Subject: Film remover for bottle pallets, twelve a year

Hello,

We install and look after depalletising lines in bottling plants, and we build our own equipment. At most sites a man with a hand knife still cuts the stretch film off each pallet of empty bottles. He damages bottles, and he works close to moving chains. We want an automatic stretch wrap remover, complete with its section of pallet conveyor, that leaves the film as a compact bundle in a bin.

The load is 1,160 mm wide, 1,422 mm long and 2,085 mm high: ten tiers of 193 mm on a 125 mm pallet, with a top frame. It may run 20 mm off centre. The pallet has three runners along its travel, 180 mm wide in the middle and 150 mm at the edges. Loads weigh 150 to 1,200 kg. The film is a few layers of 20 micron. Pulling its lower edge off the front face can take 150 N at one point. Nothing sharp or hot may touch a bottle.

We need one pallet every two minutes. Pallets ride 690 mm above the floor. There is 3.6 m between the neighbouring conveyors, and a pallet can cross a 200 mm gap at each end. We have 4 m of headroom and 2 m on either side of the line's centre. The plant's round bins are 620 mm across the mouth and 500 mm high.

The halls are dry, at 10 to 35 °C, with 230 V three-phase at 16 A and air at 0.55 MPa. Fence and light curtains exist; the machine must obey their stop signal, and both supplies must lock off. It travels in pieces on a trailer that takes 1,000 kg.

We build twelve a year in a general metalworking shop, with outside firms for casting, moulding, machining, printing, sheet work and coating, and the usual catalogue suppliers.

Regards,
Field Equipment

---

The film is a closed sleeve round a soft load. I have to loosen it, slit it from bottom to top, keep hold of it while the load leaves, and make a bundle of it. The top of the load stands at 690 + 2,085 = 2,775 mm.

My first thought is a frame that hangs on long guide bars and comes down round the load. It would have to start above 2,775 mm and reach the film's lower edge near 825 mm. With 1,950 mm of guide above the load it stands 4.7 m high, and the hall gives 4 m. So the machine becomes a fixed portal that the pallet drives through, with everything that works on the load's front face swinging in from its legs. The portal is 1,650 mm wide and 3,220 mm high. Between its posts it is 1,523 mm clear. Light sensors and a parked gripper stand up to 17 mm further in, so a load that runs 20 mm off centre still passes with 144 mm on the near side. The truss's underside is 191 mm above the load.

**Holding film without crushing bottles**

Four arms hold the film on the front face, two at 935 mm and two at 2,575 mm. Each carries a fixed jaw and a jaw that closes upward through 98 mm, so the lower pair gathers the film just above its lower edge. A 22.2 mm bore cylinder with a 6.35 mm rod closes it with 0.55 × 355 mm² = 195 N. A screw head in the moving jaw enters a hole in the fixed one, so the film is locked as well as squeezed.

A gearmotor on each hinge would drive to an angle, but pallets don't stop at exactly the same place. Air cylinders press until they meet something. The lower arms can swing 2.5° past shut, which is 21 mm at the shorter reach of 482 mm, and each has its own pressure regulator.

The first pull sets the cylinder size. A 50 mm bore with a 16 mm rod pulls 0.55 × 1,762 = 969 N. The lever is 98.6 mm when the arm is shut, so the hinge gets 95.5 N m. That is 171 N at the left jaw and still 168 N with a lower arm at its longest, 570 mm. A second cylinder of 25 mm stroke, back to back with the swing cylinder, makes this short pull on its own.

The lever grows slightly at first, then shrinks as the arm opens further. At 90° about 43 mm remains, or 75 N at the left jaw. I accept that, because the film is loose by then.

Each hinge is a 20 mm C45 pin in two flanged bronze bushes. Its lugs and the cylinder's anchor are welded to one folded 6.35 mm bracket across both posts, so the cylinder's force closes inside the bracket. The arms are 50.8 mm tube with a 44.45 mm tube sliding inside, set once and clamped by a star knob. In the lower arms a screw in the inner tube runs along a slot in the outer one, whose end stops the reach at 570 mm.

**A knife that gets out of the way**

The cut runs up near the middle of the front face, where the load must later drive out. A mast on a cross slide would need a lower rail across the pallet's path. A gate needs only two hinges on the right leg. Mine are 1,123 mm apart. Gate, mast and trolley stay under 60 kg by estimate; even with all 60 kg at the mast's 725 mm radius, each hinge sees 589 × 725 / 1,123 = 380 N sideways. The upper one also takes the gate cylinder's 1,080 N. The gate swings 100°.

A cold blade needs taut film and goes blunt, so I use a bought 24 V hot knife. A grooved wheel runs behind the film, 29 mm off the load, and the blade dips 5 mm into its groove. Film on the wheel has to cross the edge, which stays 65 mm from the bottles. The wheel is PTFE because it runs 2 mm from a blade at up to 260 °C, where acetal would melt.

The trolley slides on acetal pads in the mast's slots. Its 90 W worm gearmotor turns at 60 rpm; 32 teeth of 5 mm pitch make that 160 mm/s. A brake holds the trolley when power goes.

**Five metres of film**

The sleeve is 5.2 m round. Four 18 mm spindles on a 72 mm circle wind it, turned by a 250 W gearmotor that gives 21 N m, or 467 N at the 45 mm radius of the bare spindles. The upper left arm threads it. Its two cylinders together swing it 140°, over the spindles, and a pinch roller holds the first turns.

A plate round the spindles then rises 100 mm and lifts the bundle off. A 63 mm cylinder gives 1,700 N for this. A longer stroke would suit tall bundles, but the same gripper has to pass over the raised plate and sweep the bundle into the bin. At 100 mm it clears by 9 mm; at 150 mm it would foul by 41 mm.

**The conveyor**

Three flat-top 16B chains, 530 mm apart, run under the three runners. The chain rollers ride on HDPE strips. At a friction of 0.2, the load's 12,000 N and 640 N of chain need 2.5 kN. The 0.75 kW gearmotor gives 235 N m, or 3.6 kN at the 65.1 mm sprocket radius, and 157 mm/s.

The middle rail stands on three ties between the outer legs. If one tie took half of the heaviest load at mid-span, with free ends, it would see 6,000 × 996 / 4 = 1,494 N m. In 50.8 mm tube that would be about 193 MPa, and S235 yields at 235. That is too little margin under a load this tall, so the ties are cut from the posts' 63.5 mm tube, whose section modulus of 18,600 mm³ brings it to 80 MPa.

A strip grows about 0.5 mm per kelvin over the 2.8 m from its fixed screw. The other screws stand in slots with 12 mm each way, enough for 24 K.

**Making twelve a year**

No mould or casting pattern pays back at this volume. The frames are sawn S235 tube, with rivet nuts for nearly all the threads in their walls. Brackets, lugs and cranks are laser-cut plate, at most folded, and reamed where a pin runs. Shafts, pins and bushes are turned, apart from the conveyor's axles, which are ground shafting. The trolley's face and sides and the bearing blocks are aluminium. Jaws are 304, because their paint would wear off on the film. Cylinders, motors, belts, chains, valves and controls are bought.

Most hoses and leads run outside the legs, clear of the film. Those of the grippers cross each arm's hinge near its axis, so that they twist instead of stretching. The threading arm's hang in a deep loop. The knife's lead hangs from a round saddle on the trolley.

The conveyor is set up first, then the legs beside it and the trusses between them. Brackets and gate follow, then the mast as a finished unit, the arms, and the spooler on its own frame. For service, the spooler's lower bearing block stands on a spacer. With the push rod and the spacer out, a new belt passes behind the block. Jack screws tighten the chains.

**Check against the brief**

- Load size and offset: met, 144 mm at the side and 191 mm above. The outer chains still lie 7.5 mm inside their runners.
- 1,200 kg: met by calculation, for the drive with 3.6 kN against 2.5 kN, and for the middle rail's ties with 80 MPa against 235.
- 150 kg: missed if both lower jaws pull at once. They can make 171 + 198 = 369 N, and at a friction of 0.2 the pallet grips the chains with 294 N. They have to pull in turn, which isn't in the sequence yet.
- First film pull of 150 N: to be tested at the set arm lengths. The left jaw has 171 N by calculation, or 154 N if friction takes a tenth, which is a guess. At 620 mm, which the tubes would allow, that would leave 138 N. So a stop in each lower arm ends its reach at 570 mm, where 95.5 × 0.9 / 0.57 = 151 N is left. The pull must be measured at that length too, because slightly more friction would bring it under 150 N. If it does, the short cylinder needs a larger bore.
- Cutting the film: to be tested at 160 mm/s. If the 60 W knife lags, the trolley has to run slower.
- Two minutes: to be tested. Trolley 25 s, gate 8 s, load out 9 s and winding 12 s make 54 s; arms, stripping and the next load should bring it to about 90 s.
- Nothing sharp or hot on a bottle: met in normal running, with the edge 65 mm away. The blunt lower jaws do press on the film between two tier sheets and can dent it, so their pressure has to be set on site.
- Pallet height: met, 690 mm.
- Length: met by calculation. It is 3,372 mm over the ends, which leaves gaps of 114 mm. The chains' level run starts 80 mm further in, so a pallet has to cross 194 mm, and it can cross 200. With rails and chains 51 mm shorter at each end it would be 245 mm. The hand-over is still to be tried.
- Headroom: met, 3,511 mm to the top of the stack light.
- Side room: met, 1,747 mm to the rim of the bin.
- Bundle in the bin: to be tested. It falls nearly 2 m, and 1,700 N must first get it off the spindles. If it sticks, it has to be wound looser.
- 10 to 35 °C: met by the strips' slots if they are fitted near 20 °C. The console's inner heat at 35 °C has yet to be worked out against the inverters' limit.
- Supplies: met, 1,400 W of the 6.4 kW that 16 A allow. The main switch takes a padlock and the air unit locks off.
- Stop signal: met in the circuit. The curtains' lead works the safety relay, which cuts the motors and the knife and vents the cylinders. Coasting spindles can catch a sleeve, so the spooler's gearmotor has a brake that grips when the current goes. Its run-down is still to be timed.
- Trailer: met by estimate, about 740 kg, still to be weighed.

Two more margins are thin. The gripper's 9 mm over the raised plate depends on careful setting. And if an end switch fails, the trolley's buffer gives only 2.5 mm before a pad meets a steel nut. Both stay open: the arm's sag and play must be summed against the 9 mm, and the buffers made wider, before release.

design.py (build123d, millimetres) builds the pieces and their assembly, and ends with product, the parts list, where each made piece names the folder of its shop programs. Its other words: bodies: what moves as one, the first standing still; joins: how the copies of a body hold; joints: a tree, each at 0 in the pose drawn; stops: copies that meet at the end of a range; loops: pins that close a linkage; couples: gears, screws, belts and cables; cables: drawn only; order: each copy with the way it comes from, and how far; show: about six seconds of the product at work; stands: false if it is held, hung or bolted down; mounted: what a wall, door or bench holds; carries: the load of its use; yearly: how many are made in a year; spec: the ratings, loads, sizes and flows of such a product; drives: what moves each axis; tools: tool points with their payload. Part 1 of 5:

FILE: design.py
"""Automatic stretch wrap remover: a portal over a pallet conveyor, four gripper arms, a cutter gate and a film spooler."""

import math
from functools import cache

from build123d import *


# Stock
GAUGE_16, GAUGE_11, GAUGE_10 = 1.52, 3.04, 3.42
PLATE_5, PLATE_6, PLATE_10, PLATE_13, PLATE_16 = 4.76, 6.35, 9.53, 12.7, 15.88
POST, POST_WALL, POST_R = 63.5, 4.76, 9.5  # 2.5 inch square tube
TUBE, TUBE_WALL, TUBE_R = 50.8, 2.8, 5  # 2 inch square tube
INNER, INNER_WALL, INNER_R = 44.45, 4.76, 7  # 1.75 inch square tube; it slides in 2 inch tube that has no inner seam
PITCH = {3: 0.5, 4: 0.7, 5: 0.8, 6: 1, 8: 1.25, 10: 1.5, 12: 1.75, 16: 2, 6.35: 0.907, 15.88: 1.411}  # the last two are 1/4-28 and 5/8-18 UNF
CLEAR = {3: 3.4, 4: 4.5, 5: 5.5, 6: 6.6, 8: 9, 10: 11, 12: 14}
SINK = {4: 8.96, 5: 11.2, 6: 13.44}  # ISO 10642 heads
CLIP = {9: (18.5, 1.1), 12: (23, 1.3)}  # DIN 6799: outside and thickness, by groove
RIVET_NUT = {6: (9, 15), 8: (11, 17), 10: (13, 20)}  # hole and set length, by thread; they carry every thread in a tube's wall
RIVET_SHELL = {6: 7, 8: 8, 10: 9}  # the thread begins this deep, behind the wall and the bulge
KEY, KEY_LENGTH = {12: (4, 2.5, 1.8), 15: (5, 3, 2.3), 16: (5, 3, 2.3)}, 25  # DIN 6885: width, depth in the shaft and in the hub, by shaft
DOG, DOG_LENGTH, DOG_SCREW = 4, 3, 12  # ISO 4028 M6 x 12
LEAD = 0.5  # lead-in chamfers
RUN, PRESS, SEAT, HOUSED = 0.05, 0.04, 0.01, 0.01  # off a running shaft; on a pressed one; on a bearing's journal (m5); on its housing (H7)
FLOAT = 0.25  # end play of a shaft whose outer rings slide in their housings

# Portal
WIDTH, DEPTH, HEIGHT = 1650, 580, 3220
POST_X, POST_YS = (WIDTH - POST) / 2, (POST / 2, DEPTH - POST / 2)
TRUSS, STRUT_X, TRUSS_BOLTS = 254, 276, (-35, 35)
TRUSS_Z, SPAN = HEIGHT - TRUSS / 2, WIDTH - 2 * POST
BEAM_ZS = (HEIGHT - TRUSS + POST / 2, HEIGHT - POST / 2)
RUNG_ZS = (430, 1180, 1930, *BEAM_ZS)
FOOT, ANCHOR_PITCH = 200, 150  # four M12 floor anchors
SOCKET, SOCKET_WALL, SOCKET_R, SOCKET_HEIGHT = 76.2, 6, 12, 100
SOCKET_PLAY = (SOCKET - 2 * SOCKET_WALL - POST) / 2  # the post is welded hard against two of its walls
CAP = 59
LAMP_OFFSET, LAMP_SCREWS, RUNG_VENT_Y = -18, ((10, -14), (10, 14)), 130

# Pivots and brackets; x runs outboard from the pivot and y back along the leg
PIVOT_X, PIVOT_Y, GATE_Y = 860, -54, -120
LOWER_Z, UPPER_Z, GATE_ZS = 935, 2575, (2408, 1285)  # the lower jaws open and shut between two tier sheets
BRACKET_HEIGHT, BRACKET_LIP, BRACKET_R, BRACKET_BOLTS = 140, 90, 8, (-57, 57)
LEG_FACE = WIDTH / 2 - PIVOT_X
BRACKET_FACE = LEG_FACE + PLATE_6
BRACKET_LINE = [(LEG_FACE + PLATE_6 / 2, DEPTH - PIVOT_Y), (LEG_FACE + PLATE_6 / 2, -PIVOT_Y - PLATE_6 / 2), (LEG_FACE - BRACKET_LIP, -PIVOT_Y - PLATE_6 / 2)]
PIN, PIN_HEAD, PIN_GROOVE, PIN_PLAY = 20, 28, 12, 0.1
SLEEVE, SLEEVE_LENGTH = 32, 56
BUSH, BUSH_LENGTH, BUSH_FLANGE, BUSH_LIP, BUSH_PRESS = 25, 20, 32, 3, 0.05
LUG_FLOOR, LUG_GAP = -SLEEVE_LENGTH / 2 - BUSH_LIP - RUN, SLEEVE_LENGTH + 2 * BUSH_LIP + 1  # the arm rests on the lower lug
LUG_TOP = LUG_FLOOR + LUG_GAP + PLATE_13
LUG_OUT, LUG_NOSE, LUG_BACK = 25, 30, 42
PIN_GRIP = LUG_GAP + 2 * PLATE_13 + 1
ANCHOR_X, ANCHOR_WIDTH, EYE = 15, 38, 14
STOP_X, STOP_HEAD = -108, 6.4  # the gate and the upper arms shut against M10 stop screws in their brackets' lips
CRANK_PAD, CRANK_ROOT = 70, -TUBE / 2 - PLATE_10  # a pad leads each crank's load into the tube's top and bottom walls

# Arms
ARM_LENGTH, ARM_TAIL, THREADING_TAIL, KNOB_X = 383, 78, 20, -360
REACH_MIN, REACH_MAX, INNER_NOSE = 470, 620, 35
REACH_STOP, REACH_SCREW, REACH_SCREW_OUT = 570, 420, 3  # a lower arm's longest reach, and the screw in its inner tube that meets a slot's end there; further out it would pull too weakly
INNER_LIFT = (TUBE - 2 * TUBE_WALL - INNER) / 2  # the knob presses the inner tube against the roof of the outer one
ARM_SWING, THREADING_SWING, GATE_SWING = 90, 140, 100
OVERTRAVEL = 2.5  # a lower arm can swing so far past shut, 21 or more at its jaws: air presses them into the film wherever the load stands
ARM_CRANK, THREADING_CRANK, GATE_CRANK = (105, -38), (34, -88), (96, -66)
ARMS = [("lower left", -1, LOWER_Z, 557), ("lower right", 1, LOWER_Z, 482), ("upper left", -1, UPPER_Z, 590), ("upper right", 1, UPPER_Z, 540)]  # side, height, reach as set

# Tie-rod cylinders, 50 bore (NFPA 2 inch)
BORE, HEAD, HEAD_LENGTH, BODY, ROD, PISTON = 50, 63.5, 32, 92, 16, 24
ROD_OUT, REAR_EYE, PORT, REED = 74, 40, 16, (43, 33)
SWING_STROKE, PULL_STROKE, PARK_STROKE, THREAD_STROKE, UPPER_STROKE, GATE_STROKE = 130, 25, 115, 65, 155, 180
RESERVES = (5, 5, 1, 3, 3)  # the stroke that is left when each arm and the gate is shut
CLEVIS_PIN, CLEVIS_GROOVE, CLEVIS_HEIGHT, CLEVIS_GAP = 12, 9, 32, 17

# Grippers; the origin is on the arm's axis, and y points at the load
GRIP_WIDTH, GRIP_TOP, GUIDE_LENGTH, GRIP_BACK = 70, 63.5, 131.5, 30
GRIP_FACE = GRIP_BACK + PLATE_6
SOCKET_WIDTH, SLOT_X, SLOT_LENGTH = 63, 19, 23
GUIDE_WIDTH, GUIDE_DEPTH, COVER_WIDTH = 12.7, 19.05, 24
GUIDE_X, GUIDE_ZS = (GRIP_WIDTH - GUIDE_WIDTH) / 2, (-17, -53, -89, -125)
# The lower noses touch the film on the load. The upper ones pass 8 clear of the tier sheet at their height, and take the film that the guide wheel holds off the load.
LOWER_SET, UPPER_SET = 6, -2  # the grippers' places in their slots
JAW_STROKE, JAW_OPENING = 101.6, 98  # the jaws meet before the piston ends its stroke
JAW_ROD_Y, BITE_Y, JAW_NOSE = 21, 43, 7.5
SLIDE_PLAY, SLIDE_HEIGHT, SLIDE_NOTCH, SLIDE_SCREW_X = 0.15, 19, 9, 15
ANGLE_Z, ANGLE_TOP, ANGLE_REACH, ANGLE_WIDTH, ANGLE_SCREWS = 18, 50, 38, 30, ((-8, 40), (8, 40))
ANGLE_LINE = [(GAUGE_11 / 2, ANGLE_TOP), (GAUGE_11 / 2, ANGLE_Z + GAUGE_11 / 2), (ANGLE_REACH, ANGLE_Z + GAUGE_11 / 2)]
JAW_BORE, JAW_BARREL, JAW_BARREL_LENGTH, JAW_PORTS, JAW_FITTING, JAW_REEDS = 22.2, 23.8, 158, (14, 146), 30, (34, 126)  # round cylinder, 7/8 inch bore
JAW_MOUNT, JAW_ROD, JAW_THREAD, NOSE_NUT, ROD_NUT = 15.88, 6.35, 12.7, (23.8, 9.5), (11.1, 4)  # its 5/8-18 nose and 1/4-28 rod, and their nuts

# Gate and mast; drawn shut, x runs from the mast toward the hinge and y at the load
MAST_RADIUS, GATE_TAIL, STILE_XS, BRACE_XS = 725, 60, (-72, -575), (-132, -515)
GATE_OPENING = GATE_ZS[0] - GATE_ZS[1] - TUBE
BRACE_LEAN = math.degrees(math.atan2(BRACE_XS[0] - BRACE_XS[1], GATE_OPENING))
BRACE_LENGTH = math.hypot(BRACE_XS[0] - BRACE_XS[1], GATE_OPENING)
MAST_ANGLE, MAST_ANGLE_ZS = 76.2, (30, 60)
MAST, MAST_HOLLOW, MAST_ZS, MAST_SLOT = 60, 38, (765, 3265), 15
T_SLOT = [(4, 0), (4, 2.2), (7.5, 2.2), (7.5, 4.5), (4, 9)]  # 8 mm T-slot: half width, depth
PULLEY_ZS, MOTOR_X, LIFT_MOTOR_LENGTH = (730, 3300), 80, 190
HTD, BELT_BACK = {5: (0.57, 1.6), 8: (0.69, 2.6)}, 2.4  # by pitch: the pitch line's height over a pulley's teeth, and the radius of its grooves
BELT_PITCH, LIFT_TEETH, LIFT_BELT = 5, 32, 15
SPOOL_PITCH, SPOOL_TEETH, SPOOL_BELT = 8, 30, 30
CHEEK_WIDTH, CHEEK_NOSE, CHEEK_LENGTH, CHEEK_SCREWS = 44.45, 22, 76, (-46, -67)
SMALL_BEARING, LARGE_BEARING, SWIVEL_BEARING = (12, 28, 8, 17.1), (25, 47, 12, 32), (12, 32, 15.9, 17.1)  # 6001, 6005 and 3201: bore, outside, width, inner ring
SHAFT, SHAFT_END, DRIVE_BELT_Y = 16, 72, -51
HEAD_KEYS = ((SHAFT, 6), (SMALL_BEARING[0], 6 - DRIVE_BELT_Y))  # diameter, and place along the head shaft
MOTOR_PLATE_ZS, MOTOR_FRAME, MOTOR_BOLTS = (3160, 3190), 90, 36.75  # both small gearmotors have the 90 frame, with four M6 on a 104 circle
SWITCH_ZS = (845, 2600, 2915)  # the end ones switch 15 before the buffers, and all slide in their slot

# Trolley; the origin is on the mast's axis, level with the trolley's underside
TROLLEY_Z, TROLLEY_HEIGHT, TROLLEY_WIDTH, TROLLEY_TRAVEL = 2800, 130, 112, 1970  # at the bottom the wheel passes under the edge that the lower jaws hold
PAD, PAD_WIDTH, PAD_PLAY, TONGUE, TONGUE_HEIGHT, PAD_SCREWS = 12, 52, 0.3, 7.4, 4, (25, 105)
SIDE_WIDTH, SIDE_SCREWS = 88.9, (12, 118)
SIDE_Y = MAST / 2 + PAD_PLAY + PAD
CLAMP_SIZE, CLAMP_SCREWS = (44, 60), [(y, z) for y in (-14, 14) for z in (-18, 18)]
GROOVE, GROOVE_LENGTH, GROOVE_DEPTH, GROOVE_YS = 3.175, 19, 2.2, [BELT_PITCH * (k - 5.5) for k in range(12)]  # six teeth of each belt end
WHEEL, WHEEL_WIDTH, WHEEL_BORE, WHEEL_AT, WHEEL_ARM, WHEEL_PLAY = 44, 15.6, 8.1, (108, 38), 24, 0.2
WHEEL_GROOVE, WHEEL_ROOT = 5, 24  # the blade dips 5 into this groove, so the film that the wheel lifts must cross its edge
BLADE, BLADE_WIDTH = ((26, 42), (118, 18)), 12  # the ends of its edge: height, and distance from the trolley's side
SADDLE, SADDLE_WIDTH, SADDLE_AT = 70, 20, (-98, 65)
KNIFE_BOX, KNIFE_BOX_DEPTH, KNIFE_BOX_SCREWS = 90, 32, ((-37, -37), (37, 37))
KNIFE_SCREWS = ((-14, 48), (-14, 82))
BUFFER, BUFFER_HEIGHT = 25, 12  # wider than its slot nut is long, so that it gives before the pad's tongue meets the nut

# Spooler
SPOOL_X, SPOOL_Y, DISC, DISC_Z, STRIP_STROKE = -958, -618, 280, 2335, 100  # the threading gripper passes right over its axis
SUPPORT_ZS, SUPPORT_END, SUPPORT_TIES, SUPPORT_BOLTS = (1965, 2240), -798, (-250, DEPTH - TUBE / 2), (1935, 2270)
SUPPORT_X = -WIDTH / 2 - PLATE_6 - TUBE / 2
MOUNT_X = SUPPORT_X - TUBE / 2 - PLATE_6
MOUNT_YS, MOUNT_TOP = (-703, -358), 2318
SPOOL_REACH = MOUNT_X - SPOOL_X
BLOCK_WIDTH, BLOCK_HEIGHT, BLOCK_NOSE, BLOCK_BOLTS, BLOCK_ZS = 76.2, 25.4, 36, (-24, 24), (2163, 2270)
BLOCK_REACH = SPOOL_REACH - PLATE_10  # each block stands on a spacer; with the lower one drawn out, the belt passes behind its block
SPOOL_BELT_Z, SPOOL_CENTRES, SPOOL_MOTOR_LENGTH = 2210, 160, 260
SPOOL_SHAFT, SPOOL_BORE, ROD_BUSH = 30, 18, 12
SHOULDER_ZS = (BLOCK_ZS[0] + BLOCK_HEIGHT, BLOCK_ZS[1] - BLOCK_HEIGHT - FLOAT)
HUB, HUB_HEIGHT, HUB_PLATE, HUB_BOSS, HUB_SET_Z, FLAG, FLAG_Z = 100, 37, 20, 48, 10, 17, 27
HUB_TOP = BLOCK_ZS[1] + HUB_HEIGHT
SPOOL_SHAFT_ZS = (SHOULDER_ZS[0] - LARGE_BEARING[2] - 1, HUB_TOP - 3)
SPINDLE, SPINDLE_CIRCLE, SPINDLE_HOME, SPINDLE_SPIGOT, SPINDLE_TAPER, SPINDLE_TIP = 18, 72, 30, 16, 30, -1  # the tips end just under the raised plate's face
DOG_ZS = (SPOOL_BELT_Z + SPOOL_BELT / 2 + 7.5, BLOCK_ZS[1] + HUB_SET_Z)
SWIVEL, SWIVEL_HEIGHT, SWIVEL_CIRCLE = 52, 19, 42
PUSH_ROD, PUSH_ROD_Z, PUSH_THREAD, COUPLER, COUPLER_LENGTH = 16, 2070, 14, 24, 32
STRIP_ROD_Z = PUSH_ROD_Z - COUPLER_LENGTH
STRIP_SHELF_Z, STRIP_BOLTS, MOTOR_SHELF_Z, MOTOR_SHELF = 2030, 28.25, 2191, 64
GUARD_YS, GUARD_X, GUARD_ZS, GUARD_FLANGE, GUARD_SCREW_ZS = (-673, -388), -1027, (2005, 2320), 24, (2060, 2280)
GUARD_LINE = [(MOUNT_X - GAUGE_16 / 2, GUARD_YS[0] - GUARD_FLANGE), (MOUNT_X - GAUGE_16 / 2, GUARD_YS[0]), (GUARD_X, GUARD_YS[0]),
              (GUARD_X, GUARD_YS[1]), (MOUNT_X - GAUGE_16 / 2, GUARD_YS[1]), (MOUNT_X - GAUGE_16 / 2, GUARD_YS[1] + GUARD_FLANGE)]
GUARD_SCREWS = [(y, z) for y in (GUARD_YS[0] - 15, GUARD_YS[1] + 15) for z in GUARD_SCREW_ZS]
GUIDE_POST_TOP, GUIDE_POST_BOLTS, BUNDLE_EYE_Z = 2550, (2030, 2170), 2495
PINCH_AT, PINCH_Z, PINCH_ARM, PINCH_CRANK, PINCH_STROKE, PINCH_SHUT = (-820, -465), 2339, 150, (53, 19), 40, 192
PINCH_OPEN, PINCH_SWING = 11, 41  # open, the roller leads the film onto the plate; shut, it reaches the bare spindles
ROLLER_AT = (PINCH_ARM * math.sin(math.radians(PINCH_OPEN)), -PINCH_ARM * math.cos(math.radians(PINCH_OPEN)))
PINCH_ANCHOR = (PINCH_AT[0] + PINCH_CRANK[0], PINCH_AT[1] + PINCH_CRANK[1] + PINCH_SHUT)
ROLLER, ROLLER_LENGTH, ROLLER_COLLAR, LEVER_BUSH, STUD = 44, 70, 1.5, 16, 25
STUD_PIN, ROLLER_PIN = PLATE_16 + 0.6, ROLLER_COLLAR + ROLLER_LENGTH + 0.6

# Valve panels: smooth toward the load, with their units between the posts, facing out
PANEL_X, PANEL_ZS, PANEL_BOLTS = WIDTH / 2 - POST, (1370, 1880), (1400, 1850)
MANIFOLD_AT, JUNCTION_AT, AIR_UNIT_AT, UNIT_BOLTS = (304, 1640), (188, 1480), (425, 1800), (-50, 50)
VALVES, VALVE_WIDTH, VALVE_DEPTH, MANIFOLD_HEIGHT = {-1: 8, 1: 6}, 32, 48, 100
JUNCTION, AIR_UNIT = (240, 180, 48), (160, 50, 54)
SIGNAL, POWER = (8, 28, 66, 14), (4, 56, 26, 26)  # a box's two rows of M12 sockets, and of keyed power sockets: count, pitch, height from its middle, diameter
LIGHT_Z, WINDOW = 760, 15  # light beams cross between the front posts and between the rear ones, at the pallet's height; a sensor's window lies so far from its screw

# Hoses and leads: diameters, and their lanes outside the legs, clear of the film; they pass the brackets within the leg's thickness
MAIN_HOSE, HOSE, JAW_HOSE = 10, 8, 6
POWER_LEAD, MOTOR_LEAD, BUS_LEAD, SENSOR_LEAD, PANEL_WIRE, PLUG = 11, 8, 6, 4, 3, 8
OUT_X, IN_X, LEAD_LAYER, PAST_SUPPORT, FLOOR_LANES = 838, 778, 22, PLATE_6 + TUBE, (-585, -603, -621, -639, -657, -675)
SLANT = 50  # they step out of their lane over this length, so that no bend is under three diameters
DOWN_LANE = [(OUT_X, 1130), (IN_X, 1030), (IN_X, 660), (OUT_X, 540)]
UP_LANES = {-1: [(OUT_X + PAST_SUPPORT, 2300), (IN_X, 2440)], 1: [(OUT_X, 2000), (IN_X, 2120)]}
TIE_RAIL, TIE_RAIL_YS = 11, (70, 510)
TIE_ROOM, ARM_TIES, GATE_TIES = 9.5, (-150, -240), (-200, -300, -500)
EARTH_STUD, EARTH_ZS = 14, (220, 95)  # on a conveyor leg, and on the foot sockets

# Console; x and z of its side
CONSOLE_BACK, CONSOLE_FRONT, CONSOLE_RIDGE, CONSOLE_Y, CONSOLE_WIDTH = -800, -1040, -895, -1345, 470
CONSOLE_BOTTOM, CONSOLE_KNEE, CONSOLE_TOP = 1370, 1440, 1700
CONSOLE_LINE = [(CONSOLE_BACK, CONSOLE_BOTTOM), (CONSOLE_FRONT, CONSOLE_BOTTOM), (CONSOLE_FRONT, CONSOLE_KNEE), (CONSOLE_RIDGE, CONSOLE_TOP), (CONSOLE_BACK, CONSOLE_TOP)]
BUTTON_ROWS, BUTTON_COLUMNS, BUTTON_DEPTH = (50, 145, 225), (-160, 0, 160), 40  # up the slope, along it, and behind it
STAND_X, STAND_FLANGE, STAND_BOLTS = -930, 140, 55
GLAND_AT = [(STAND_X, y) for y in (-195, -155, -115, 115, 205, 160)] + [(STAND_X - 55, y) for y in (137, 182, -155)]
SWITCH_AT, SWITCH, SWITCH_DEPTH, SWITCH_PLATE, SWITCH_SCREWS = (-859, 1423), 48, 55, 66, ((-18, 18), (18, -18))  # the main switch, in the front end
LID_SPAN, LID_WIDTH, LID_BARS, HATCH = (4, 294), 456, (18, 280), (420, 240)  # up the slope, and along it; the controls are reached through the hatch
LID_DEPTH, SHEET_BEND = 15, 2
DOOR_BAR, DOOR_SCREWS, WIRE_WAY = 19.05, (-210, 0, 210), 1544
DOOR_BAR_ZS = (CONSOLE_BOTTOM + (GAUGE_16 + DOOR_BAR) / 2, CONSOLE_TOP - (GAUGE_16 + DOOR_BAR) / 2)
VENT, VENT_PITCH, INLET_XS, OUTLET_YS, OUTLET_Z = 8, 14, (-845, -859, -873), (-185, -65, 22, 112), 1670
CONTROLS = {"Controller": (150, 90, 60, [-125], 1610), "Safety relay": (45, 90, 60, [-10], 1610), "Heater relay": (45, 90, 45, [55], 1610), "Breaker": (54, 90, 60, [170], 1610),
            "Inverter": (66, 110, 95, [-130], 1468), "Small inverter": (54, 110, 95, [-58, 8], 1468),
            "Power supply": (60, 110, 100, [80], 1468), "Contactor": (45, 80, 80, [170], 1478)}  # width, height, depth, places

# Conveyor
CHAIN_Z, STRAND_XS, RAIL_YS, SPROCKET_OUT = 690, (-530, 0, 530), (-1321, 1721), 85
CHAIN_PITCH, CHAIN_INSIDE, CHAIN_OUTSIDE, CHAIN_ROLLER, CHAIN_PLATE = 25.4, 17.02, 32, 15.88, 21  # ISO 606 16B
CHAIN_WIDTH, CHAIN_TOP, SPROCKET_TEETH, SPROCKET_R, SPROCKET_PIN_X = 45, 3, 16, 70.5, 20  # its flat tops, and its sprockets
CHAIN_R = CHAIN_PITCH / 2 / math.sin(math.pi / SPROCKET_TEETH)
AXLE_Z = CHAIN_Z - CHAIN_TOP - CHAIN_PLATE / 2 - CHAIN_R
STRIP_WIDTH, STRIP_BASE, RIDGE, RIDGE_HEIGHT, STRIP_RAMP = 57, 8, 16, 4, 60  # the rollers run on a ridge between the inner plates
STRIP_HEIGHT, STRIP_SCREWS = STRIP_BASE + RIDGE_HEIGHT, [(19 * (-1) ** k, y) for k, y in enumerate((-1200, -500, 200, 900, 1600))]
STRIP_SLOTS, STRIP_FIXED, STRIP_SINK = STRIP_SCREWS[:-1], STRIP_SCREWS[-1], SINK[6] + 1  # a strip is fixed at the infeed end and grows along its slots
STRIP_TRAVEL, STRIP_PLAY = 24, 0.25  # the screws in the slots are set a quarter turn slack, with thread locker
RETURN_STRIP, RETURN_SCREW_YS = (38.1, 25.4), (-1200, -1120)  # under the return run, inside the rail; fixed at one end, so that it can grow
RAIL_WIDTH, RAIL_HEIGHT, RAIL_WALL, RAIL_R = 63.5, 152.4, 3, 6
RAIL_TOP = AXLE_Z + CHAIN_R - CHAIN_ROLLER / 2 - STRIP_HEIGHT
AXLE, AXLE_LENGTH, AXLE_YS, FLANGE_BOLTS = 30, 1230, (RAIL_YS[0] - SPROCKET_OUT, RAIL_YS[1] + SPROCKET_OUT), (-45.25, 45.25)  # ground shafting, h6, in SBLF206 bearings
TAKE_UP, RAIL_CHEEK, FLANGE_BOSS = 30, 128, 84  # jack screws push the idler's bearings along their slots to tighten the chains
JACK_LUG, JACK_OUT, JACK_BACK, JACK_SCREW = (38, 25), 12, 55, 60
DECK, DECK_Z, DECK_YS, DECK_SCREW_X, DECK_SCREW_IN = 900, 649, (-700, 200, 1100), 180, 12
DECK_FLANGE, DECK_FLANGE_LENGTH, DECK_BEND = 45, 842, 4  # the decks are walked on: their long edges are folded down between the ties
BAY_X, BAY = STRAND_XS[2] / 2, STRAND_XS[2] - RAIL_WIDTH
TIE_YS = [DECK_YS[0] + (k - 0.5) * DECK for k in range(4)]
DECK_SCREWS = ((-DECK_SCREW_X, DECK_SCREW_IN - DECK / 2), (DECK_SCREW_X, DECK / 2 - DECK_SCREW_IN))
LEG_YS, LEG_Z, LEG_TIE_Z = (-950, 200, 1350), 100, RAIL_TOP - RAIL_HEIGHT - POST / 2  # the legs' ties carry the middle rail
EDGE_X, EDGE_SCREW, EDGE_YS, OUTRIGGER_YS = 690, 28, (-1170, -130), (-1060, -240)
GEARBOX_WIDTH, TORQUE_CIRCLE, TORQUE_PAD, TORQUE_BORE = 110, 115, 110, 52  # the torque arm's pad lies round the axle, on four M8 in the gearbox's face
TORQUE_TOE = (45, 15)  # length and depth of the toe that is welded under the first tie
AXLE_PIN_XS = [x + SPROCKET_PIN_X for x in STRAND_XS]
SHRINK_DISC = (36, 72, 20)  # bore, outside, width. It and the pins stand in place of keys: the axle is longer than the mill travels

# Load
LOAD_X, LOAD_Y, LOAD_WIDTH, LOAD_DEPTH = 20, 39, 1160, 1422  # the rear beam slows it to a creep, and it is braked as it breaks the front one
PALLET, TIER, TIERS, SHEET, BOTTLES, FILM, SLIT = 125, 193, 10, 10, (16, 20), 1, (80, 160)
BIN_AT, BIN, BIN_HEIGHT = (-1420, -485), 620, 500  # where the gripper throws the bundle

BASE = (Align.CENTER, Align.CENTER, Align.MIN)
UP, DOWN, LEFT, RIGHT, FRONT, BACK = (0, 0, 1), (0, 0, -1), (-1, 0, 0), (1, 0, 0), (0, -1, 0), (0, 1, 0)


# Features that the pieces share


def toward(point, way):
    """A place whose z axis points along way."""
    return Plane(point, z_dir=way).location


def block(x0, x1, y0, y1, z0, z1, mode=Mode.ADD):
    with Locations(((x0 + x1) / 2, (y0 + y1) / 2, (z0 + z1) / 2)):
        Box(abs(x1 - x0), abs(y1 - y0), abs(z1 - z0), mode=mode)


def boss(points, way, d, length):
    with Locations(*[toward(p, way) for p in points]):
        Cylinder(d / 2, length, align=BASE)


def drill(points, way, d, depth, sink=0):
    """Holes from each point along way, with a 90 degree countersink of diameter sink."""
    with Locations(*[toward(p, way) for p in points]):
        Cylinder(d / 2, depth, align=BASE, mode=Mode.SUBTRACT)
        if sink:
            Cone(sink / 2, d / 2, (sink - d) / 2, align=BASE, mode=Mode.SUBTRACT)


def pierce(points, d, thickness, sink=0):
    """Holes through a plate that lies on the XY plane."""
    drill([(x, y, thickness) for x, y in points], DOWN, d, thickness, sink)


def tap(points, way, d, depth):
    """Blind tapped holes, drilled three pitches deeper than the thread."""
    drill(points, way, d, depth)
    drill(points, way, round(d - PITCH[d], 1), depth + 3 * PITCH[d])


def outline(points, radius=0, plane=Plane.XY):
    with BuildSketch(plane) as sketch:
        Polygon(*points, align=None)
        if radius:
            fillet(sketch.vertices(), radius)
    return sketch.sketch


def rectangle(x0, x1, y0, y1, radius=2):
    return outline([(x0, y0), (x1, y0), (x1, y1), (x0, y1)], radius)


def hexagon(across, plane=Plane.XY):
    with BuildSketch(plane) as sketch:
        RegularPolygon(across / 2, 6, major_radius=False)
    return sketch.sketch


def tube(plane, start, end, size=(TUBE, TUBE), wall=TUBE_WALL, radius=TUBE_R):
    """Rectangular tube along the plane's normal."""
    with BuildSketch(plane.offset(start)) as section:
        RectangleRounded(*size, radius)
        RectangleRounded(size[0] - 2 * wall, size[1] - 2 * wall, radius - wall, mode=Mode.SUBTRACT)
    extrude(section.sketch, end - start)


def post_tube(plane, start, end):
    tube(plane, start, end, (POST, POST), POST_WALL, POST_R)


def angle_bar(plane, leg, wall, length):
    extrude(outline([(0, 0), (leg, 0), (leg, wall), (wall, wall), (wall, leg), (0, leg)], plane=plane), length, dir=plane.z_dir)


def folded(line, thickness, radius, width):
    """Sheet bent along a line through the middle of its thickness; radius is the inner one."""
    with BuildSketch() as section:
        with BuildLine():
            FilletPolyline(*line, radius=radius + thickness / 2)
        trace(line_width=thickness)
    extrude(section.sketch, width / 2, dir=UP, both=True)


def turned(profile, mode=Mode.ADD):
    """Revolves points (diameter, z) about the z axis."""
    revolve(outline([(d / 2, z) for d, z in profile], plane=Plane.XZ), Axis.Z, mode=mode)


def clip_end(d, groove, z):
    """The profile of a pin's end from z up: an E-clip's groove, a collar and a lead-in."""
    top, collar = z + CLIP[groove][1] + 0.05, min(d, groove + 4)
    return [(d, z), (groove, z), (groove, top), (collar, top), (collar, top + 2.5), (collar - 2, top + 3.5), (0, top + 3.5)]


def ring(outside, bore, z0, z1):
    """The profile of a ring with all four edges chamfered."""
    c = 2 * LEAD
    return [(bore + c, z0), (outside - c, z0), (outside, z0 + LEAD), (outside, z1 - LEAD), (outside - c, z1), (bore + c, z1), (bore, z1 - LEAD), (bore, z0 + LEAD)]


def square(half):
    return [(x, y) for x in (-half, half) for y in (-half, half)]


def circle_of(d, count, start=0):
    return [(d / 2 * math.cos(a), d / 2 * math.sin(a)) for a in (math.radians(start + 360 * k / count) for k in range(count))]


def key_shape(d, z, low, high, mode=Mode.ADD):
    """A round-ended key for a shaft of diameter d, on its -x side, between two radii."""
    with BuildSketch(Plane.YZ.offset(-low)) as sketch, Locations((0, z)):
        SlotOverall(KEY_LENGTH, KEY[d][0], rotation=90)
    extrude(sketch.sketch, low - high, mode=mode)


def tip_radius(teeth, pitch=BELT_PITCH):
    return teeth * pitch / (2 * math.pi) - HTD[pitch][0]


BELT_X = -MAST_SLOT - tip_radius(LIFT_TEETH)
TROLLEY_X = BELT_X - BELT_BACK - GAUGE_10
KNIFE_X = TROLLEY_X + WHEEL_PLAY + WHEEL_WIDTH / 2
SPINDLES, SWIVEL_SCREWS = circle_of(SPINDLE_CIRCLE, 4, SPINDLE_HOME), circle_of(SWIVEL_CIRCLE, 4, SPINDLE_HOME + 45)
SPOOL_MOTOR_BOLTS = circle_of(2 * math.hypot(MOTOR_BOLTS, MOTOR_BOLTS), 4)  # the motor stands on its corner, so that the belt covers none of its screws
TORQUE_BOLTS = circle_of(TORQUE_CIRCLE, 4, 45)


# Portal


def portal_post(beam_y, bracket_zs, support_zs=()):
    """A post, with its outer face toward -x."""
    with BuildPart() as post:
        post_tube(Plane.XY, PLATE_13, HEIGHT)
        drill([(-POST / 2, 0, z) for z in [z + dz for z in bracket_zs for dz in BRACKET_BOLTS] + list(support_zs)], RIGHT, RIVET_NUT[8][0], POST_WALL)
        drill([(POST / 2, beam_y, LIGHT_Z - WINDOW)] + [(POST / 2, 0, z) for z in PANEL_BOLTS], LEFT, RIVET_NUT[6][0], POST_WALL)
        drill([(POST / 2, 0, TRUSS_Z + dz) for dz in TRUSS_BOLTS], LEFT, RIVET_NUT[10][0], POST_WALL)
    return post.part


def make_spooler_post():
    return portal_post(LOAD_Y - POST / 2, (LOWER_Z, UPPER_Z), SUPPORT_BOLTS)


def make_cutter_post():
    return portal_post(POST / 2 - LOAD_Y, (LOWER_Z, UPPER_Z, *GATE_ZS))


def make_rung():
    with BuildPart() as rung:
        post_tube(Plane.ZX, POST, DEPTH - POST)
        drill([(0, RUNG_VENT_Y, POST / 2)], DOWN, 9, POST_WALL)  # vent
    return rung.part


def make_foot_plate():
    with BuildPart() as plate:
        extrude(rectangle(-FOOT / 2, FOOT / 2, -FOOT / 2, FOOT / 2, 6), PLATE_13)
        pierce(square(ANCHOR_PITCH / 2), CLEAR[12], PLATE_13)
    return plate.part


def make_foot_socket():
    with BuildPart() as socket:
        tube(Plane.XY, 0, SOCKET_HEIGHT, (SOCKET, SOCKET), SOCKET_WALL, SOCKET_R)
    return socket.part


def make_post_cap():
    with BuildPart() as cap:
        extrude(rectangle(-CAP / 2, CAP / 2, -CAP / 2, CAP / 2, 7), GAUGE_11)
    return cap.part


def make_lamp_cap():
    with BuildPart() as cap:
        extrude(rectangle(-CAP / 2, CAP / 2, -CAP / 2, CAP / 2, 7), PLATE_6)
        pierce(LAMP_SCREWS, 5, PLATE_6)
    return cap.part


def make_truss_beam():
    with BuildPart() as beam:
        post_tube(Plane.YZ, -SPAN / 2 + PLATE_10, SPAN / 2 - PLATE_10)
        drill([(x, 0, POST / 2) for x in (-STRUT_X, STRUT_X)], DOWN, 8, POST_WALL)  # vents under the struts
    return beam.part


def make_truss_strut():
    with BuildPart() as strut:
        post_tube(Plane.XY, -TRUSS / 2 + POST, TRUSS / 2 - POST)
    return strut.part


def make_truss_plate():
    with BuildPart() as plate:
        extrude(rectangle(-POST / 2, POST / 2, -TRUSS / 2, TRUSS / 2), PLATE_10)
        pierce([(0, z) for z in TRUSS_BOLTS], CLEAR[10], PLATE_10)
    return plate.part


def make_valve_panel():
    with BuildPart() as panel:
        extrude(rectangle(10, DEPTH - 10, *PANEL_ZS, 5), GAUGE_11)
        pierce([(y, z) for y in POST_YS for z in PANEL_BOLTS], CLEAR[6], GAUGE_11)
        pierce([(y + dy, z) for y, z in (MANIFOLD_AT, JUNCTION_AT, AIR_UNIT_AT) for dy in UNIT_BOLTS], CLEAR[5], GAUGE_11)
    return panel.part


def make_tie_rail():
    """Stands off a rung or a beam, at x = 0, between the hoses and the leads, which are tied to it."""
    near, (front, back) = OUT_X - WIDTH / 2 + (LEAD_LAYER - TIE_RAIL) / 2 - 1, TIE_RAIL_YS
    with BuildPart() as rail:
        extrude(outline([(near + TIE_RAIL, front), (near + TIE_RAIL, back), (0, back), (0, back - TIE_RAIL), (near, back - TIE_RAIL), (near, front + TIE_RAIL), (0, front + TIE_RAIL), (0, front)], 2), PLATE_6, dir=UP)
    return rail.part


# Pivots


def make_pivot_bracket():
    with BuildPart() as bracket:
        folded(BRACKET_LINE, PLATE_6, BRACKET_R, BRACKET_HEIGHT)
        drill([(BRACKET_FACE, y - PIVOT_Y, z) for y in POST_YS for z in BRACKET_BOLTS], LEFT, CLEAR[8], PLATE_6)
        drill([(STOP_X, -PIVOT_Y - PLATE_6, 0)], BACK, 10, PLATE_6)
    return bracket.part


def pivot_lug(pivot_y):
    with BuildPart() as lug:
        back = LUG_BACK - pivot_y  # it narrows toward the back, where the cylinder's head comes by
        extrude(outline([(BRACKET_FACE, -LUG_NOSE), (LUG_OUT, -LUG_NOSE), (LUG_OUT, LUG_NOSE), (-6, back), (BRACKET_FACE, back)], 2), PLATE_13)
        pierce([(0, 0)], PIN, PLATE_13, PIN + 2 * LEAD)
    return lug.part


def make_arm_lug():
    return pivot_lug(PIVOT_Y)


def make_gate_lug():
    return pivot_lug(GATE_Y)


def make_anchor_lug():
    with BuildPart() as lug:
        root = BRACKET_FACE - ANCHOR_X
        extrude(outline([(root, -ANCHOR_WIDTH / 2), (EYE, -EYE), (EYE, EYE), (root, ANCHOR_WIDTH / 2)], 2), PLATE_16)
        pierce([(0, 0)], CLEVIS_PIN, PLATE_16, CLEVIS_PIN + 2 * LEAD)
    return lug.part


def headed_pin(d, head, grip, groove):
    """A pin that hangs from its head at z = 0."""
    with BuildPart() as pin:
        turned([(0, 4), (head - 2, 4), (head, 3), (head, 0), (d, 0), *[(a, -z) for a, z in clip_end(d, groove, grip)]])
    return pin.part


def make_pivot_pin():
    return headed_pin(PIN - PIN_PLAY, PIN_HEAD, PIN_GRIP, PIN_GROOVE)


def make_clevis_pin():
    return headed_pin(CLEVIS_PIN - RUN, 18, CLEVIS_HEIGHT + 0.5, CLEVIS_GROOVE)


def make_pivot_sleeve():
    with BuildPart() as sleeve:
        turned(ring(SLEEVE - 0.2, BUSH, -SLEEVE_LENGTH / 2, SLEEVE_LENGTH / 2))
    return sleeve.part


def make_pivot_bush():
    with BuildPart() as bush:
        d, end = BUSH + BUSH_PRESS, -BUSH_LENGTH
        turned([(PIN + 1, end), (d - 1, end), (d, end + 1), (d, 0), (BUSH_FLANGE, 0), (BUSH_FLANGE, BUSH_LIP), (PIN + 1, BUSH_LIP), (PIN, BUSH_LIP - LEAD), (PIN, end + LEAD)])
    return bush.part


def crank(points, pin):
    with BuildPart() as lever:
        extrude(outline(points, 2), PLATE_16, dir=UP)
        pierce([pin], CLEVIS_PIN, PLATE_16, CLEVIS_PIN + 2 * LEAD)
    return lever.part


def make_crank_pad():
    with BuildPart() as pad:
        block(-CRANK_PAD, 0, CRANK_ROOT, -TUBE / 2, -TUBE / 2, TUBE / 2)
    return pad.part


def make_arm_crank():
    (x, y), heel = ARM_CRANK, ARM_TAIL - CRANK_PAD + 6
    return crank([(heel, CRANK_ROOT), (ARM_TAIL + 6, CRANK_ROOT), (x - EYE, y + EYE), (x + EYE, y + EYE), (x + EYE, y - EYE), (heel, y - EYE)], ARM_CRANK)


def make_threading_crank():
    x, y = THREADING_CRANK  # cranked forward, so that the wide swing stays off dead centre
    heel, toe = THREADING_TAIL - CRANK_PAD + 6, THREADING_TAIL - 6
    return crank([(heel, CRANK_ROOT), (toe, CRANK_ROOT), (toe, y + EYE), (x + EYE, y + EYE), (x + EYE, y - EYE), (-12, y - EYE)], THREADING_CRANK)


def make_gate_crank():
    (x, y), heel, toe = GATE_CRANK, GATE_TAIL - CRANK_PAD + 6, GATE_TAIL - 6
    return crank([(heel, CRANK_ROOT), (toe, CRANK_ROOT), (66, y + EYE), (x + EYE, y + EYE), (x + EYE, y - EYE), (30, y - EYE)], GATE_CRANK)


# Arms and grippers


def arm_tube(tail):
    with BuildPart() as arm:
        tube(Plane.YZ, -ARM_LENGTH, tail)
        drill([(0, 0, TUBE / 2)], DOWN, SLEEVE, TUBE)
        drill([(KNOB_X, 0, -TUBE / 2)], UP, CLEAR[10], TUBE_WALL)
    return arm.part


def make_outer_arm():
    far, near = REACH_SCREW - REACH_STOP - 3, REACH_SCREW - REACH_MIN + 4  # the M6 reach screw meets the far end
    with BuildPart() as arm:
        add(arm_tube(ARM_TAIL))
        with BuildSketch(Plane.XY.offset(-TUBE / 2)), Locations(((far + near) / 2, 0)):
            SlotOverall(near - far, CLEAR[6])
        extrude(amount=TUBE_WALL, mode=Mode.SUBTRACT)
    return arm.part


def make_threading_arm():
    return arm_tube(THREADING_TAIL)


def make_inner_arm():
    with BuildPart() as arm:
        tube(Plane.YZ, -INNER_NOSE, REACH_MIN - SLEEVE / 2, (INNER, INNER), INNER_WALL, INNER_R)
        drill([(x, 0, INNER / 2) for x in (-SLOT_X, SLOT_X)], DOWN, CLEAR[6], INNER)
        drill([(REACH_SCREW, 0, -INNER / 2)], UP, RIVET_NUT[6][0], INNER_WALL)
    return arm.part


def make_gripper_plate():
    with BuildPart() as plate:
        extrude(rectangle(-GRIP_WIDTH / 2, GRIP_WIDTH / 2, -GUIDE_LENGTH, GRIP_TOP), PLATE_6)
        pierce([(x, z) for x in (-GUIDE_X, GUIDE_X) for z in GUIDE_ZS] + list(ANGLE_SCREWS), CLEAR[4], PLATE_6)
    return plate.part


def make_socket_plate():
    with BuildPart() as plate:
        with BuildSketch():
            add(rectangle(-SOCKET_WIDTH / 2, SOCKET_WIDTH / 2, -INNER / 2, GRIP_BACK))
            with Locations((-SLOT_X, 0), (SLOT_X, 0)):
                SlotOverall(SLOT_LENGTH, CLEAR[6], rotation=90, mode=Mode.SUBTRACT)
        extrude(amount=PLATE_6)
    return plate.part


def make_guide_bar():
    with BuildPart() as bar:
        block(-GUIDE_WIDTH / 2, GUIDE_WIDTH / 2, -GUIDE_DEPTH / 2, GUIDE_DEPTH / 2, -GUIDE_LENGTH, 0)
        drill([(0, -GUIDE_DEPTH / 2, z) for z in GUIDE_ZS], BACK, CLEAR[4], GUIDE_DEPTH)
        tap([(0, 0, 0)], DOWN, 4, 8)
    return bar.part


def make_guide_cover():
    with BuildPart() as cover:
        extrude(rectangle(GUIDE_WIDTH / 2 - COVER_WIDTH, GUIDE_WIDTH / 2, -GUIDE_LENGTH, 0, 1), PLATE_6)
        pierce([(0, z) for z in GUIDE_ZS], 4, PLATE_6)
    return cover.part


def jaw_outline(half, back, shoulder, neck):
    """A jaw seen from above: a bar across the guide, and a nose that is rounded about the bite screw."""
    with BuildSketch() as sketch:
        add(rectangle(-half, half, back, shoulder, 1))
        Polygon((-neck, shoulder), (neck, shoulder), (JAW_NOSE, BITE_Y), (-JAW_NOSE, BITE_Y), align=None)
        with Locations((0, BITE_Y)):
            Circle(JAW_NOSE)
    return sketch.sketch


def make_fixed_jaw():
    with BuildPart() as jaw:
        extrude(jaw_outline(GRIP_WIDTH / 2, 0, GUIDE_DEPTH + PLATE_6, 17), PLATE_6)
        pierce([(x, GUIDE_DEPTH / 2) for x in (-GUIDE_X, GUIDE_X)], CLEAR[4], PLATE_6)
        pierce([(0, JAW_ROD_Y), (0, BITE_Y)], 9, PLATE_6)
    return jaw.part


def make_moving_jaw():
    with BuildPart() as jaw:
        extrude(jaw_outline(GRIP_WIDTH / 2 - GUIDE_WIDTH - 0.8, 0.8, GUIDE_DEPTH - 0.8, 10), PLATE_6)
        pierce([(x, GUIDE_DEPTH / 2) for x in (-SLIDE_SCREW_X, SLIDE_SCREW_X)], CLEAR[4], PLATE_6, SINK[4])
        pierce([(0, JAW_ROD_Y)], JAW_ROD, PLATE_6)
        pierce([(0, BITE_Y)], 4, PLATE_6)
    return jaw.part


def make_jaw_slide():
    half = GRIP_WIDTH / 2 - GUIDE_WIDTH - SLIDE_PLAY
    with BuildPart() as slide:
        with BuildSketch():
            add(rectangle(-half, half, SLIDE_PLAY, GUIDE_DEPTH - SLIDE_PLAY, 1))
            with Locations((0, JAW_ROD_Y)):
                Circle(SLIDE_NOTCH, mode=Mode.SUBTRACT)
        extrude(amount=SLIDE_HEIGHT)
        pierce([(x, GUIDE_DEPTH / 2) for x in (-SLIDE_SCREW_X, SLIDE_SCREW_X)], 4, SLIDE_HEIGHT)
    return slide.part


def make_cylinder_angle():
    with BuildPart() as angle:
        folded(ANGLE_LINE, GAUGE_11, GAUGE_11, ANGLE_WIDTH)
        drill([(0, z, x) for x, z in ANGLE_SCREWS], RIGHT, CLEAR[4], GAUGE_11)
        drill([(JAW_ROD_Y, ANGLE_Z, 0)], BACK, math.ceil(JAW_MOUNT), GAUGE_11)
    return angle.part


# Gate and mast


def make_gate_bar():
    with BuildPart() as bar:
        tube(Plane.YZ, -MAST_RADIUS + MAST / 2 + PLATE_6, GATE_TAIL)
        drill([(0, 0, TUBE / 2)], DOWN, SLEEVE, TUBE)
    return bar.part


def make_gate_stile():
    with BuildPart() as stile:
        tube(Plane.XY, 0, GATE_OPENING)
        drill([(0, TUBE / 2, 60)], FRONT, 5, TUBE_WALL)  # vent
    return stile.part


def make_gate_brace():
    half = BRACE_LENGTH / 2
    with BuildPart() as brace:
        tube(Plane.XY, -half - TUBE, half + TUBE)
        for end, keep in ((-half, Keep.TOP), (half, Keep.BOTTOM)):
            split(bisect_by=Plane(Pos(0, 0, end) * Rot(0, -BRACE_LEAN, 0)), keep=keep)
        drill([(0, TUBE / 2, 80 - half)], FRONT, 5, TUBE_WALL)  # vent
    return brace.part


def make_mast_angle():
    with BuildPart() as angle:
        angle_bar(Plane.ZX.offset(-TUBE / 2), MAST_ANGLE, PLATE_6, TUBE)
        drill([(0, y, z) for y in (-MAST_SLOT, MAST_SLOT) for z in MAST_ANGLE_ZS], RIGHT, CLEAR[6], PLATE_6)
    return angle.part


def make_mast():
    slot = [(MAST / 2 - depth, half) for half, depth in T_SLOT]
    with BuildPart() as mast:
        with BuildSketch(Plane.XY.offset(MAST_ZS[0])):
            RectangleRounded(MAST, MAST, 2)
            RectangleRounded(MAST_HOLLOW, MAST_HOLLOW, 3, mode=Mode.SUBTRACT)
            with PolarLocations(0, 4), Locations((0, -MAST_SLOT), (0, MAST_SLOT)):
                Polygon(*slot, *[(x, -y) for x, y in reversed(slot)], align=None, mode=Mode.SUBTRACT)
        extrude(amount=MAST_ZS[1] - MAST_ZS[0])
    return mast.part


def make_pulley_cheek():
    _, outside, width, _ = SMALL_BEARING
    with BuildPart() as cheek:
        block(-CHEEK_WIDTH / 2, CHEEK_WIDTH / 2, -CHEEK_LENGTH, CHEEK_NOSE, 0, PLATE_10)
        drill([(0, 0, 0)], UP, outside + HOUSED, width + FLOAT / 2, outside + HOUSED + 2 * LEAD)
        pierce([(0, 0)], outside - 4, PLATE_10)
        pierce([(0, y) for y in CHEEK_SCREWS], CLEAR[6], PLATE_10)
    return cheek.part


def pulley_shaft(extension):
    journal, end = SMALL_BEARING[0] + SEAT, MAST / 2 + SMALL_BEARING[2]
    top = [(journal, end), (journal - RUN, end + LEAD), (journal - RUN, SHAFT_END - LEAD), (journal - 1, SHAFT_END), (0, SHAFT_END)] if extension else [(journal, end), (journal - 1, end + LEAD), (0, end + LEAD)]
    with BuildPart() as shaft:
        turned([(0, -end - LEAD), (journal - 1, -end - LEAD), (journal, -end), (journal, -MAST / 2), (SHAFT - RUN, -MAST / 2), (SHAFT - RUN, MAST / 2), (journal, MAST / 2), *top])
        for d, z in HEAD_KEYS * extension:
            key_shape(d, z, d / 2 - KEY[d][1], d, Mode.SUBTRACT)
    return shaft.part


def make_head_shaft():
    return pulley_shaft(True)


def make_foot_shaft():
    return pulley_shaft(False)


def make_motor_plate():
    low, high, z, half = MOTOR_PLATE_ZS[0] - 14, MOTOR_PLATE_ZS[1] + 14, PULLEY_ZS[1], MOTOR_FRAME / 2 + 5
    butt = CHEEK_WIDTH / 2 - MAST_SLOT  # this edge is set against the head's cheek and takes the drive belt's pull
    with BuildPart() as plate:
        with BuildSketch():
            add(outline([(2, low), (45, low), (MOTOR_X + half, z - half), (MOTOR_X + half, z + half), (MOTOR_X - half, z + half), (butt, z + CHEEK_NOSE + 2), (butt, high + 10), (2, high)], 3))
            with Locations(*[(MOTOR_X + x, z + dz) for x, dz in square(MOTOR_BOLTS)]):
                SlotOverall(14, CLEAR[6], mode=Mode.SUBTRACT)
        extrude(amount=PLATE_6)
        pierce([(MOTOR_X, z)], 24, PLATE_6)
        pierce([(MAST_SLOT, z) for z in MOTOR_PLATE_ZS], CLEAR[6], PLATE_6)
    return plate.part


# Trolley


def make_trolley_plate():
    half, middle, (wheel_y, wheel_z), (saddle_y, saddle_z) = TROLLEY_WIDTH / 2, TROLLEY_HEIGHT / 2, WHEEL_AT, SADDLE_AT
    with BuildPart() as plate:
        extrude(outline([(-half, 0), (wheel_y + 12, 0), (wheel_y + 12, wheel_z + 12), (wheel_y - 12, wheel_z + 12), (wheel_y - 12, WHEEL_ARM), (half, WHEEL_ARM), (half, TROLLEY_HEIGHT),
                         (-half, TROLLEY_HEIGHT), (-half, saddle_z + 15), (saddle_y - 15, saddle_z + 15), (saddle_y - 15, saddle_z - 15), (-half, saddle_z - 15)], 4), PLATE_10)
        pierce([(side * (SIDE_Y + PLATE_10 / 2), z) for side in (-1, 1) for z in SIDE_SCREWS], CLEAR[5], PLATE_10)
        drill([(y, middle + z, 0) for y, z in CLAMP_SCREWS], UP, CLEAR[4], PLATE_10, SINK[4])
        pierce([(y, middle + z) for y, z in KNIFE_BOX_SCREWS], 4, PLATE_10)
        pierce([WHEEL_AT, SADDLE_AT], 6, PLATE_10)
    return plate.part


def make_trolley_side():
    with BuildPart() as side:
        block(TROLLEY_X, TROLLEY_X + SIDE_WIDTH, -PLATE_10 / 2, PLATE_10 / 2, 0, TROLLEY_HEIGHT)
        tap([(TROLLEY_X, 0, z) for z in SIDE_SCREWS], RIGHT, 5, 13)
        drill([(0, -PLATE_10 / 2, z) for z in PAD_SCREWS], BACK, CLEAR[5], PLATE_10)
        drill([(x, -PLATE_10 / 2, z) for x, z in KNIFE_SCREWS], BACK, 4, PLATE_10)
    return side.part


def make_trolley_pad():
    with BuildPart() as pad:
        block(-TROLLEY_HEIGHT / 2, TROLLEY_HEIGHT / 2, -PAD_WIDTH / 2, PAD_WIDTH / 2, 0, PAD)
        with Locations((0, -MAST_SLOT, PAD), (0, MAST_SLOT, PAD)):
            Box(TROLLEY_HEIGHT, TONGUE, TONGUE_HEIGHT, align=BASE)
        pierce([(z - TROLLEY_HEIGHT / 2, 0) for z in PAD_SCREWS], 5, PAD)
    return pad.part


def clamp_plate(thickness, hole):
    with BuildPart() as plate:
        with BuildSketch():
            RectangleRounded(*CLAMP_SIZE, 3)
        extrude(amount=thickness)
        pierce(CLAMP_SCREWS, hole, thickness)
    return plate.part


def make_belt_pad():
    return clamp_plate(GAUGE_10, CLEAR[4])


def make_belt_clamp():
    with BuildPart() as clamp:
        add(clamp_plate(PLATE_6, 4))
        with BuildSketch(Plane.XY.offset(PLATE_6)), Locations(*[(0, y) for y in GROOVE_YS]):
            SlotOverall(GROOVE_LENGTH, GROOVE)
        extrude(amount=-GROOVE_DEPTH, mode=Mode.SUBTRACT)
    return clamp.part

def make_guide_wheel():
    near, far = (WHEEL_WIDTH - WHEEL_GROOVE) / 2, (WHEEL_WIDTH + WHEEL_GROOVE) / 2
    with BuildPart() as wheel:
        turned([(WHEEL_BORE + 1, 0), (WHEEL - 4, 0), (WHEEL, 2), (WHEEL, near), (WHEEL_ROOT, near), (WHEEL_ROOT, far), (WHEEL, far), (WHEEL, WHEEL_WIDTH - 2), (WHEEL - 4, WHEEL_WIDTH),
                (WHEEL_BORE + 1, WHEEL_WIDTH), (WHEEL_BORE, WHEEL_WIDTH - LEAD), (WHEEL_BORE, LEAD)])
    return wheel.part


def make_cable_saddle():
    with BuildPart() as saddle:
        turned([(CLEAR[6], 0), (SADDLE - 16, 0), (SADDLE - 16, SADDLE_WIDTH - 6), (SADDLE, SADDLE_WIDTH - 4), (SADDLE, SADDLE_WIDTH), (40, SADDLE_WIDTH), (40, 12), (CLEAR[6], 12)])
    return saddle.part


# Spooler


def make_support_beam():
    with BuildPart() as beam:
        tube(Plane.ZX, SUPPORT_END, DEPTH)
    return beam.part


def make_support_tie():
    with BuildPart() as tie:
        tube(Plane.XY, SUPPORT_ZS[0] + TUBE, SUPPORT_ZS[1] - TUBE)
        drill([(TUBE / 2, 0, SUPPORT_ZS[0] + 2 * TUBE)], LEFT, 5, TUBE_WALL)  # vent
    return tie.part


def make_support_end():
    with BuildPart() as end:
        tube(Plane.XY, *SUPPORT_ZS)
        drill([(-TUBE / 2, 0, z) for z in GUIDE_POST_BOLTS], RIGHT, RIVET_NUT[6][0], TUBE_WALL)
    return end.part


def make_support_pad():
    with BuildPart() as pad:
        extrude(rectangle(-POST / 2, POST / 2, SUPPORT_BOLTS[0] - 15, SUPPORT_BOLTS[1] + 15, 4), PLATE_6)
        pierce([(0, z) for z in SUPPORT_BOLTS], CLEAR[8], PLATE_6)
    return pad.part


def make_guide_post():
    with BuildPart() as post:
        tube(Plane.XY, SUPPORT_ZS[0], GUIDE_POST_TOP)
        drill([(TUBE / 2, 0, z) for z in GUIDE_POST_BOLTS], LEFT, CLEAR[6], TUBE_WALL)
        drill([(-TUBE / 2, 0, z) for z in GUIDE_POST_BOLTS], RIGHT, 12, TUBE_WALL)  # lets the screws and their key in
        drill([(-TUBE / 2, 0, BUNDLE_EYE_Z)], RIGHT, RIVET_NUT[6][0], TUBE_WALL)
    return post.part


BLOCK_MIDDLES = (BLOCK_ZS[0] + BLOCK_HEIGHT / 2, BLOCK_ZS[1] - BLOCK_HEIGHT / 2)


def make_spooler_plate():
    with BuildPart() as plate:
        extrude(rectangle(*MOUNT_YS, SUPPORT_ZS[0] + 8, MOUNT_TOP, 5), PLATE_6)
        pierce([(SPOOL_Y + y, z) for y in BLOCK_BOLTS for z in BLOCK_MIDDLES], CLEAR[8], PLATE_6)
        pierce(GUARD_SCREWS, 5, PLATE_6)
        pierce([(SPOOL_Y + WINDOW, BLOCK_ZS[1] + FLAG_Z)], 6, PLATE_6)
    return plate.part


def make_cylinder_shelf():
    with BuildPart() as shelf:
        extrude(rectangle(-42, SPOOL_REACH, -42, 42), PLATE_10)
        pierce([(0, 0)], 22, PLATE_10)
        pierce(square(STRIP_BOLTS), CLEAR[8], PLATE_10)
    return shelf.part


def make_motor_shelf():
    with BuildPart() as shelf:
        with BuildSketch():
            add(rectangle(-MOTOR_SHELF, SPOOL_REACH, -MOTOR_SHELF, MOTOR_SHELF))
            with Locations(*SPOOL_MOTOR_BOLTS):
                SlotOverall(13, CLEAR[6], rotation=90, mode=Mode.SUBTRACT)
        extrude(amount=PLATE_6)
        pierce([(0, 0)], 30, PLATE_6)
    return shelf.part


def make_bearing_block():
    _, outside, width, _ = LARGE_BEARING
    with BuildPart() as housing:
        block(-BLOCK_NOSE, BLOCK_REACH, -BLOCK_WIDTH / 2, BLOCK_WIDTH / 2, -BLOCK_HEIGHT, 0)
        drill([(0, 0, 0)], DOWN, outside + HOUSED, width, outside + HOUSED + 2 * LEAD)
        drill([(0, 0, 0)], DOWN, outside - 6, BLOCK_HEIGHT)
        tap([(BLOCK_REACH, y, -BLOCK_HEIGHT / 2) for y in BLOCK_BOLTS], LEFT, 8, 22)
    return housing.part


def make_block_spacer():
    with BuildPart() as spacer:
        block(-BLOCK_WIDTH / 2, BLOCK_WIDTH / 2, -BLOCK_HEIGHT / 2, BLOCK_HEIGHT / 2, 0, PLATE_10)
        pierce([(x, 0) for x in BLOCK_BOLTS], CLEAR[8], PLATE_10)
    return spacer.part


def make_spooler_shaft():
    d, _, width, _ = LARGE_BEARING
    low, high, top = (z - SPOOL_SHAFT_ZS[0] for z in (*SHOULDER_ZS, SPOOL_SHAFT_ZS[1]))
    journal, middle = d + SEAT, SPOOL_SHAFT - RUN
    with BuildPart() as shaft:
        turned([(SPOOL_BORE, 0), (d - 1, 0), (journal, 1), (journal, low), (middle, low), (middle, high), (journal, high), (journal, high + width), (d - RUN, high + width + LEAD),
                (d - RUN, top - 1), (d - 1, top), (SPOOL_BORE, top)])
        for way in (RIGHT, BACK):
            drill([Vector(0, 0, z - SPOOL_SHAFT_ZS[0]) - Vector(way) * (SPOOL_SHAFT / 2) for z in DOG_ZS], way, DOG + 0.1, SPOOL_SHAFT / 2 - 7)
    return shaft.part


def make_spooler_hub():
    d, neck, nose = LARGE_BEARING[0], HUB_HEIGHT - HUB_PLATE, SHOULDER_ZS[1] + LARGE_BEARING[2] - BLOCK_ZS[1]
    with BuildPart() as hub:
        turned([(d + 1, nose), (31, nose), (31, 3), (HUB_BOSS, 3), (HUB_BOSS, neck), (HUB, neck), (HUB, HUB_HEIGHT - 1), (HUB - 2, HUB_HEIGHT), (d + 1, HUB_HEIGHT), (d, HUB_HEIGHT - LEAD), (d, nose + LEAD)])
        drill([(x, y, HUB_HEIGHT) for x, y in SPINDLES], DOWN, SPINDLE_SPIGOT, HUB_PLATE, SPINDLE_SPIGOT + LEAD)
        drill([(-HUB_BOSS / 2, 0, HUB_SET_Z)], RIGHT, 6, HUB_BOSS / 2)
        drill([(0, -HUB_BOSS / 2, HUB_SET_Z)], BACK, 6, HUB_BOSS / 2)
        drill([(HUB / 2, 0, FLAG_Z)], LEFT, FLAG, FLAG / 2)  # the home switch finds this hole in the smooth rim
    return hub.part


def make_spindle():
    spigot, top = SPINDLE_SPIGOT + PRESS, DISC_Z + STRIP_STROKE + SPINDLE_TIP - HUB_TOP
    with BuildPart() as spindle:
        turned([(0, -HUB_PLATE), (spigot - 1, -HUB_PLATE), (spigot, 1 - HUB_PLATE), (spigot, 0), (SPINDLE, 0), (SPINDLE, top - SPINDLE_TAPER), (SPINDLE - 6, top), (0, top)])
        fillet(spindle.edges().sort_by(Axis.Z)[-1], 4)
    return spindle.part


def make_stripper_plate():
    with BuildPart() as plate:
        Cylinder(DISC / 2, PLATE_6, align=BASE)
        pierce([(0, 0)], 24, PLATE_6)
        pierce(SPINDLES, SPINDLE + 1.5, PLATE_6)
        pierce(SWIVEL_SCREWS, CLEAR[4], PLATE_6, SINK[4])
    return plate.part


def make_swivel_cup():
    _, outside, width, _ = SWIVEL_BEARING
    with BuildPart() as cup:
        turned([(outside - 4, -SWIVEL_HEIGHT), (SWIVEL - 1, -SWIVEL_HEIGHT), (SWIVEL, LEAD - SWIVEL_HEIGHT), (SWIVEL, 0), (outside + 1, 0), (outside, -LEAD), (outside, -width), (outside - 4, -width)])
        drill([(x, y, 0) for x, y in SWIVEL_SCREWS], DOWN, 4, SWIVEL_HEIGHT)
    return cup.part


PUSH_ROD_TOP = DISC_Z - PLATE_6 - PUSH_ROD_Z
